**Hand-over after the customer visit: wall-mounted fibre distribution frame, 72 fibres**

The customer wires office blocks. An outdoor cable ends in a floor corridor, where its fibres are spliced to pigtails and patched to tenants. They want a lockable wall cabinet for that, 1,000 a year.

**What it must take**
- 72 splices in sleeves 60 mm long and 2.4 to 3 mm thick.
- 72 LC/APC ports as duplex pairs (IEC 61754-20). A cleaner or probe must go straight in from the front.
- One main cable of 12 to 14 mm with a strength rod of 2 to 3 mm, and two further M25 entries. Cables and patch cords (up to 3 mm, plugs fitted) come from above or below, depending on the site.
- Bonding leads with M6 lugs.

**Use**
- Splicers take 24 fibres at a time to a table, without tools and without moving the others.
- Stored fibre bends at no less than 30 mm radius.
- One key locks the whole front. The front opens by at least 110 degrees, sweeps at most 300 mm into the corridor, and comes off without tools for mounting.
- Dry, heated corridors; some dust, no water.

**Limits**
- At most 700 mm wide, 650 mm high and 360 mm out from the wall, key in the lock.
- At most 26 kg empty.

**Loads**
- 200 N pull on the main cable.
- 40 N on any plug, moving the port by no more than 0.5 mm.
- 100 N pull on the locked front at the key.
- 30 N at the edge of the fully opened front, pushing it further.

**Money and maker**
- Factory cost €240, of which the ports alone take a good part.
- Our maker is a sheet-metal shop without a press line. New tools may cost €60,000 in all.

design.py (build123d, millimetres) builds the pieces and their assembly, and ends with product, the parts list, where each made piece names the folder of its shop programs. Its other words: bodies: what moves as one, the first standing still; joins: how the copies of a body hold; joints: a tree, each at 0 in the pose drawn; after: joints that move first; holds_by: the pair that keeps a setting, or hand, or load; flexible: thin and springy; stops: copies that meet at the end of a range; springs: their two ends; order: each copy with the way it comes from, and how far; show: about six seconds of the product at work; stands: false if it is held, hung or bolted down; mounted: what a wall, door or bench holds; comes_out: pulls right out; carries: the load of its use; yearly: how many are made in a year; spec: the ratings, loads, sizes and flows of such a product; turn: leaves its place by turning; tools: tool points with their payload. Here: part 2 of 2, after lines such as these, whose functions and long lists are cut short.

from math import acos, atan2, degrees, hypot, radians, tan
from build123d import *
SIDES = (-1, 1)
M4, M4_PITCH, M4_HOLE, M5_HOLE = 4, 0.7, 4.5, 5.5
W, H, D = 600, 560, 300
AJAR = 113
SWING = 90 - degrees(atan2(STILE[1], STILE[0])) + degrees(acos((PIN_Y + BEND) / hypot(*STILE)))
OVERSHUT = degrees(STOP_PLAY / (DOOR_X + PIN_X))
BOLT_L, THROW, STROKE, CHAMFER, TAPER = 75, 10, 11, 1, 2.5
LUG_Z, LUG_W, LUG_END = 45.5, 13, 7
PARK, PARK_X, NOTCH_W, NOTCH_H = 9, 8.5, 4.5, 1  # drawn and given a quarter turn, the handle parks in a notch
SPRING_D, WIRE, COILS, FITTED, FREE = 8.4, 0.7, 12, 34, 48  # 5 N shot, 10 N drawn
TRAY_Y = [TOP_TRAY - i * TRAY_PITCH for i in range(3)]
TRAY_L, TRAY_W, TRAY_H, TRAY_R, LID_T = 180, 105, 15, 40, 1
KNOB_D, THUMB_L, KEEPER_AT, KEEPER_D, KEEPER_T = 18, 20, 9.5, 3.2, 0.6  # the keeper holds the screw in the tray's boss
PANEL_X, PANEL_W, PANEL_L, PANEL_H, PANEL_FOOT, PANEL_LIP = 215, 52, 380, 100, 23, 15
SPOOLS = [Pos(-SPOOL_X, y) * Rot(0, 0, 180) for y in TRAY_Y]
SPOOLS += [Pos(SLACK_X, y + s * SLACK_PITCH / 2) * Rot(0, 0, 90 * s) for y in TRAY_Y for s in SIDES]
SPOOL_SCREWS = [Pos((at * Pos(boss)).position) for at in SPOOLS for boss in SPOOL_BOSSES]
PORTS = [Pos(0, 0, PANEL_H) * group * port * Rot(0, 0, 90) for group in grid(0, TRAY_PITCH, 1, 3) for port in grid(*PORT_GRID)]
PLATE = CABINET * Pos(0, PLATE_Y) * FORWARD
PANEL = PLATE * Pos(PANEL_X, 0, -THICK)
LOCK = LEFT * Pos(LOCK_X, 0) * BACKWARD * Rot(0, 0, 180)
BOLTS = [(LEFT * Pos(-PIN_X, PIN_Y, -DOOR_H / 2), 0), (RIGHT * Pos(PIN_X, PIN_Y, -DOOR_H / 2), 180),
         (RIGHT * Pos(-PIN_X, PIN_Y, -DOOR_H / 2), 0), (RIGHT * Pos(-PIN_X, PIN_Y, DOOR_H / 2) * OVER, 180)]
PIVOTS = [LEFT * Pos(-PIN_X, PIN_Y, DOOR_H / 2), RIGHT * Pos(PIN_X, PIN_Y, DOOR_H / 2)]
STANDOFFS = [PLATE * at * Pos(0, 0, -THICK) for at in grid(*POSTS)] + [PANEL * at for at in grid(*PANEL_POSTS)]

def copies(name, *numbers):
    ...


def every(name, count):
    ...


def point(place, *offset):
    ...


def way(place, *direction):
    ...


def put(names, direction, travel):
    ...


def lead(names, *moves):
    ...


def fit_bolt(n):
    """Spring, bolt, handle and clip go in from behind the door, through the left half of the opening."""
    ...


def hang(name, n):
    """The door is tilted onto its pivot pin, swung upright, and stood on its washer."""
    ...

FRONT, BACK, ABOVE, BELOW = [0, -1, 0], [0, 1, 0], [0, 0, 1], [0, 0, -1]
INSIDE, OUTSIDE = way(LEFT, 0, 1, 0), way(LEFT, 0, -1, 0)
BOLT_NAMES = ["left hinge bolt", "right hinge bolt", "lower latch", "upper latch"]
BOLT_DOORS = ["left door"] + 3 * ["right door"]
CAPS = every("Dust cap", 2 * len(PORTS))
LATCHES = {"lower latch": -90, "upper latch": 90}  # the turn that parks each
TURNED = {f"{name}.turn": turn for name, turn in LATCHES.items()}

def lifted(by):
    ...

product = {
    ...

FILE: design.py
    "bodies": {
        "cabinet": ["Body-1"],
        "left door": ["Left door-1", "Pivot pin-1", "Pivot plate-1", "Bolt bracket-1", "Bolt spring-1", "Earth stud-1", "Earth washer-1", "Earth nut-1", "Lock housing-1", "Lock nut-1"],
        "right door": ["Right door-1", "Pivot pin-2", "Pivot plate-2", *copies("Bolt bracket", 2, 3, 4), *copies("Bolt spring", 2, 3, 4), "Earth stud-2", "Earth washer-2", "Earth nut-2"],
        "lock": ["Lock plug-1", "Key-1", "Cam-1", "Cam washer-1", "Toothed washer-15", "Cam screw-1"],
        **{f"thumb screw {n}": [f"Thumb screw-{n}", f"Keeper clip-{n}"] for n in (1, 2, 3)},
        **{name: [f"Spring bolt-{n}", f"Bolt handle-{n}", f"E-clip-{n}"] for n, name in enumerate(BOLT_NAMES, 1)},
    },
    "joins": [
        # TIG seams, stitched; the mitres are ground flush
        *[[name, "Body-1", "weld"] for name in ["Roof-1", "Floor-1", *every("Ring rail", 2)]],
        ["Gland frame-1", "Floor-1", "weld"], ["Gland frame-2", "Roof-1", "weld"],
        # Short TIG fillets; each bracket is lined up on a mandrel through the door's pin hole
        *[[f"Cable anchor-{n}", f"Gland plate-{n}", "weld"] for n in (1, 2)],
        ["Bolt bracket-1", "Left door-1", "weld"], *[[name, "Right door-1", "weld"] for name in copies("Bolt bracket", 2, 3, 4)],
        ["Pivot plate-1", "Left door-1", "weld"], ["Pivot plate-2", "Right door-1", "weld"],
        # Plug welds and stud welds
        *[[f"Pivot pin-{n}", f"Pivot plate-{n}", "weld"] for n in (1, 2)],
        *[[stud, on, "weld"] for stud, on in zip(every("Earth stud", 4), ["Left door-1", "Right door-1", "Roof-1", "Roof-1"])],
        # Self-clinching parts, drawn at their holes' size, without the heads and undercuts that the sheet flows into
        *[[name, on, "press"] for name, on in zip(every("Clinch nut", 9), 3 * ["Ring rail-1"] + 3 * ["Ring rail-2"] + 3 * ["Mounting plate-1"])],
        *[[name, "Body-1", "press"] for name in every("Post", len(STANDOFFS))],
        *[[name, "Mounting plate-1", "press"] for name in every("Tray stud", 6)],
        # Spring pins, 3.3 to 3.5 when free, are drawn closed to their holes' size
        *[[f"Bolt handle-{n}", f"Spring bolt-{n}", "press"] for n in (1, 2, 3, 4)],
        *[[name, "Adapter panel-1", "snap"] for name in every("LC adapter", len(PORTS))],
        *[[f"Tray lid-{n}", f"Splice tray-{n}", "snap"] for n in (1, 2, 3)],
        ["Cord brush-1", "Floor-1", "snap"], ["Cord brush-2", "Roof-1", "snap"],
        # The caps hold by soft ribs and are pulled off by hand; they are drawn plain, at the ports' size
        *[[cap, on, "press"] for cap, on in zip(CAPS, 2 * every("LC adapter", len(PORTS)))],
    ],
    "joints": [
        {"name": "left door", "type": "hinge", "on": "cabinet", "moves": "left door", "at": point(PIVOTS[0], 0, 0, 0), "axis": ABOVE, "range": [AJAR - SWING, AJAR], "holds_by": "hand"},
        {"name": "right door", "type": "hinge", "on": "cabinet", "moves": "right door", "at": point(PIVOTS[1], 0, 0, 0), "axis": ABOVE, "range": [-OVERSHUT, SWING],
         "after": {**lifted(PARK), **TURNED}, "holds_by": "hand"},
        {"name": "lock", "type": "hinge", "on": "left door", "moves": "lock", "at": point(LOCK, 0, 0, 0), "axis": OUTSIDE, "range": [0, 90], "holds_by": ["Lock plug-1", "Lock housing-1"]},
        *[{"name": f"thumb screw {n}", "type": "screw", "on": "cabinet", "moves": f"thumb screw {n}", "at": point(PLATE, 0, y, 0), "axis": FRONT,
           "pitch": M4_PITCH, "range": [0, 360 * round((THUMB_L - TRAY_H) / M4_PITCH)], "comes_out": True} for n, y in enumerate(TRAY_Y, 1)],
        *[{"name": name, "type": "slide", "on": door, "moves": name, "at": point(at, 0, 0, LUG_Z), "axis": way(at, 0, 0, 1), "range": [0, STROKE]}
          for name, door, (at, _) in zip(BOLT_NAMES[:2], BOLT_DOORS, BOLTS)],
        *[{"name": name, "type": "turn-slide", "on": "right door", "moves": name, "at": point(at, 0, 0, LUG_Z), "axis": way(at, 0, 0, 1),
           "range": {"slide": [0, STROKE], "turn": sorted([0, turn])}, "after": {f"{name}.slide": STROKE}}
          for (name, turn), (at, _) in zip(LATCHES.items(), BOLTS[2:])],
    ],
    "stops": [
        {"joint": "left door", "at": AJAR, "between": ["Left door-1", "Right door-1"]},
        {"joint": "left door", "at": AJAR - SWING, "between": ["Left door-1", "Body-1"]},
        {"joint": "right door", "at": -OVERSHUT, "between": ["Right door-1", "Floor-1"]},
        {"joint": "right door", "at": SWING, "between": ["Right door-1", "Body-1"]},
        *[{"joint": name, "at": end, "between": [f"Bolt handle-{n}", f"Bolt bracket-{n}"]} for n, name in enumerate([*BOLT_NAMES[:2], *lifted(0)], 1) for end in (0, STROKE)],
    ],
    "springs": [{"copy": f"Bolt spring-{n}", "from": [door, point(at, 0, 0, LUG_Z)], "to": [name, point(at, 0, 0, LUG_Z - FITTED)]}
                for n, (name, door, (at, _)) in enumerate(zip(BOLT_NAMES, BOLT_DOORS, BOLTS), 1)],
    # Cabinet, doors and plates are coated when their welded and clinched pieces are on, before anything is screwed to them
    "order": [
        {"put": ["Body-1"]},
        put(every("Post", len(STANDOFFS)), BACK, 20),
        *[step for n in (1, 2) for step in (
            {"group": f"rail {n}", "steps": [{"put": [f"Ring rail-{n}"]}, put(copies("Clinch nut", 3 * n - 2, 3 * n - 1, 3 * n), BACK, 10)]},
            put([f"@rail {n}"], ABOVE, H))],
        {"group": "floor", "steps": [{"put": ["Floor-1"]}, put(["Gland frame-1"], BELOW, 10)]},
        put(["@floor"], BELOW, 50),
        {"group": "roof", "steps": [{"put": ["Roof-1"]}, put(["Gland frame-2"], ABOVE, 10), put(copies("Earth stud", 3, 4), BELOW, 20)]},
        put(["@roof"], ABOVE, 50),
        *[step for s, numbers in zip(SIDES, ((1, 2, 3), (4, 5, 6))) for step in (
            lead(copies("Cable ring", *numbers), [0, -20, 0], [-60 * s, 0, 0], [0, -D, 0]),
            *[lead(copies(name, *numbers), [0, -15, 0], [0, 0, 15], [-60 * s, 0, 0], [0, -D, 0]) for name in ("Ring washer", "Ring screw")])],
        put(["Cord brush-1"], BELOW, 15), put(["Cord brush-2"], ABOVE, 15),
        *[{"group": f"tray {n}", "steps": [{"put": [f"Splice tray-{n}"]}, put([f"Thumb screw-{n}"], FRONT, 25), put([f"Keeper clip-{n}"], BACK, 15),
                                           put([f"Tray lid-{n}"], FRONT, 15)]} for n in (1, 2, 3)],
        {"group": "plate", "steps": [
            {"put": ["Mounting plate-1"]}, put(every("Tray stud", 6), BACK, 15), put(copies("Clinch nut", 7, 8, 9), BACK, 10),
            put(every("Spool", len(SPOOLS)), FRONT, 30), *[put(every(name, len(SPOOL_SCREWS)), FRONT, 30) for name in ("Spool spacer", "Spool screw")],
            *[put([f"@tray {n}"], FRONT, 30) for n in (1, 2, 3)]]},
        put(["@plate"], FRONT, D), put(copies("Bonding washer", 1, 2, 3, 4), FRONT, 15), put(every("Plate screw", 4), FRONT, 15),
        {"group": "panel", "steps": [
            {"put": ["Adapter panel-1"]}, put(every("LC adapter", len(PORTS)), FRONT, 30), put(CAPS[:len(PORTS)], FRONT, 10), put(CAPS[len(PORTS):], BACK, PANEL_H)]},
        put(["@panel"], FRONT, D), put(copies("Bonding washer", 5, 6, 7, 8), FRONT, 15), put(every("Panel screw", 4), FRONT, 15),
        *[step for n, outward, seats in ((1, BELOW, range(1, 7)), (2, ABOVE, range(7, 13))) for step in (
            {"group": f"entry {n}", "steps": [
                {"put": [f"Cable anchor-{n}"]}, put([f"Gland plate-{n}"], outward, 10), put(copies("Grommet", 3 * n - 2, 3 * n - 1, 3 * n), outward, 10),
                put([f"Rod post-{n}"], FRONT, 20), put([f"Toothed washer-{12 + n}"], BACK, 30), put([f"Rod post screw-{n}"], BACK, 30), put([f"Rod screw-{n}"], FRONT, 15)]},
            put([f"@entry {n}"], outward, 80), put(copies("Toothed washer", *seats), outward, 10), put(copies("Gland screw", *seats), outward, 15))],
        *[lead(copies(name, 3, 4), [0, 0, -40], [0, -100, 0]) for name in ("Earth washer", "Earth nut")],
        {"group": "right door", "steps": [
            {"put": ["Right door-1"]}, put(["Pivot plate-2"], BACK, 20), put(["Pivot pin-2"], ABOVE, 10), put(copies("Bolt bracket", 2, 3, 4), BACK, 20),
            put(["Earth stud-2"], BACK, 20), put(["Earth washer-2"], BACK, 15), put(["Earth nut-2"], BACK, 15)]},
        *hang("right door", 2), *fit_bolt(3), *fit_bolt(4),
        {"group": "left door", "steps": [
            {"put": ["Left door-1"]}, put(["Pivot plate-1"], INSIDE, 20), put(["Pivot pin-1"], ABOVE, 10), put(["Bolt bracket-1"], INSIDE, 20),
            put(["Earth stud-1"], INSIDE, 20), put(["Earth washer-1"], INSIDE, 15), put(["Earth nut-1"], INSIDE, 15),
            put(["Lock housing-1", "Lock plug-1", "Key-1"], OUTSIDE, 30), put(["Lock nut-1"], INSIDE, 25),
            put(["Cam-1"], INSIDE, 10), put(["Cam washer-1"], INSIDE, 10), put(["Toothed washer-15"], INSIDE, 10), put(["Cam screw-1"], INSIDE, 15)]},
        *hang("left door", 1),
    ],

    "show": [
        {"move": lifted(STROKE), "seconds": 0.2},
        {"move": TURNED, "seconds": 0.2},
        {"move": lifted(PARK), "seconds": 0.1},
        {"move": {"right door": 110}, "seconds": 1.3},
        {"move": {"right door": 0}, "seconds": 1.1},
        {"move": lifted(STROKE), "seconds": 0.1},
        {"move": dict.fromkeys(TURNED, 0), "seconds": 0.2},
        {"move": lifted(0), "seconds": 0.2},
        {"move": {"left door": AJAR}, "seconds": 1.2},
        {"move": {"lock": 90}, "seconds": 0.5},
        {"move": {"lock": 0}, "seconds": 0.4},
        {"move": {"left door": 0}, "seconds": 1},
    ],
    "stands": False,
    "mounted": ["Body-1"],
    "carries": [{"on": ["Mounting plate-1"], "newtons": 50}],
    "spec": {
        "grams": 23500,
        "mates": [["LC adapter-1", "LC adapter"]],
        "swap": {"pull": FRONT, "grip": "Thumb screw-1", "release": "thumb screw 1", "tools": False, "undo": ["Thumb screw-1"]},
        "loads": [{"on": "Adapter panel-1", "newtons": 40, "way": FRONT, "at": point(PANEL * PORTS[len(PORTS) // 2 + 2], 0, 0, 0)},
                  {"on": "Cable anchor-1", "newtons": 200, "way": BELOW}, {"on": "Cable ring-1", "newtons": 10, "way": BELOW}],
    },
}
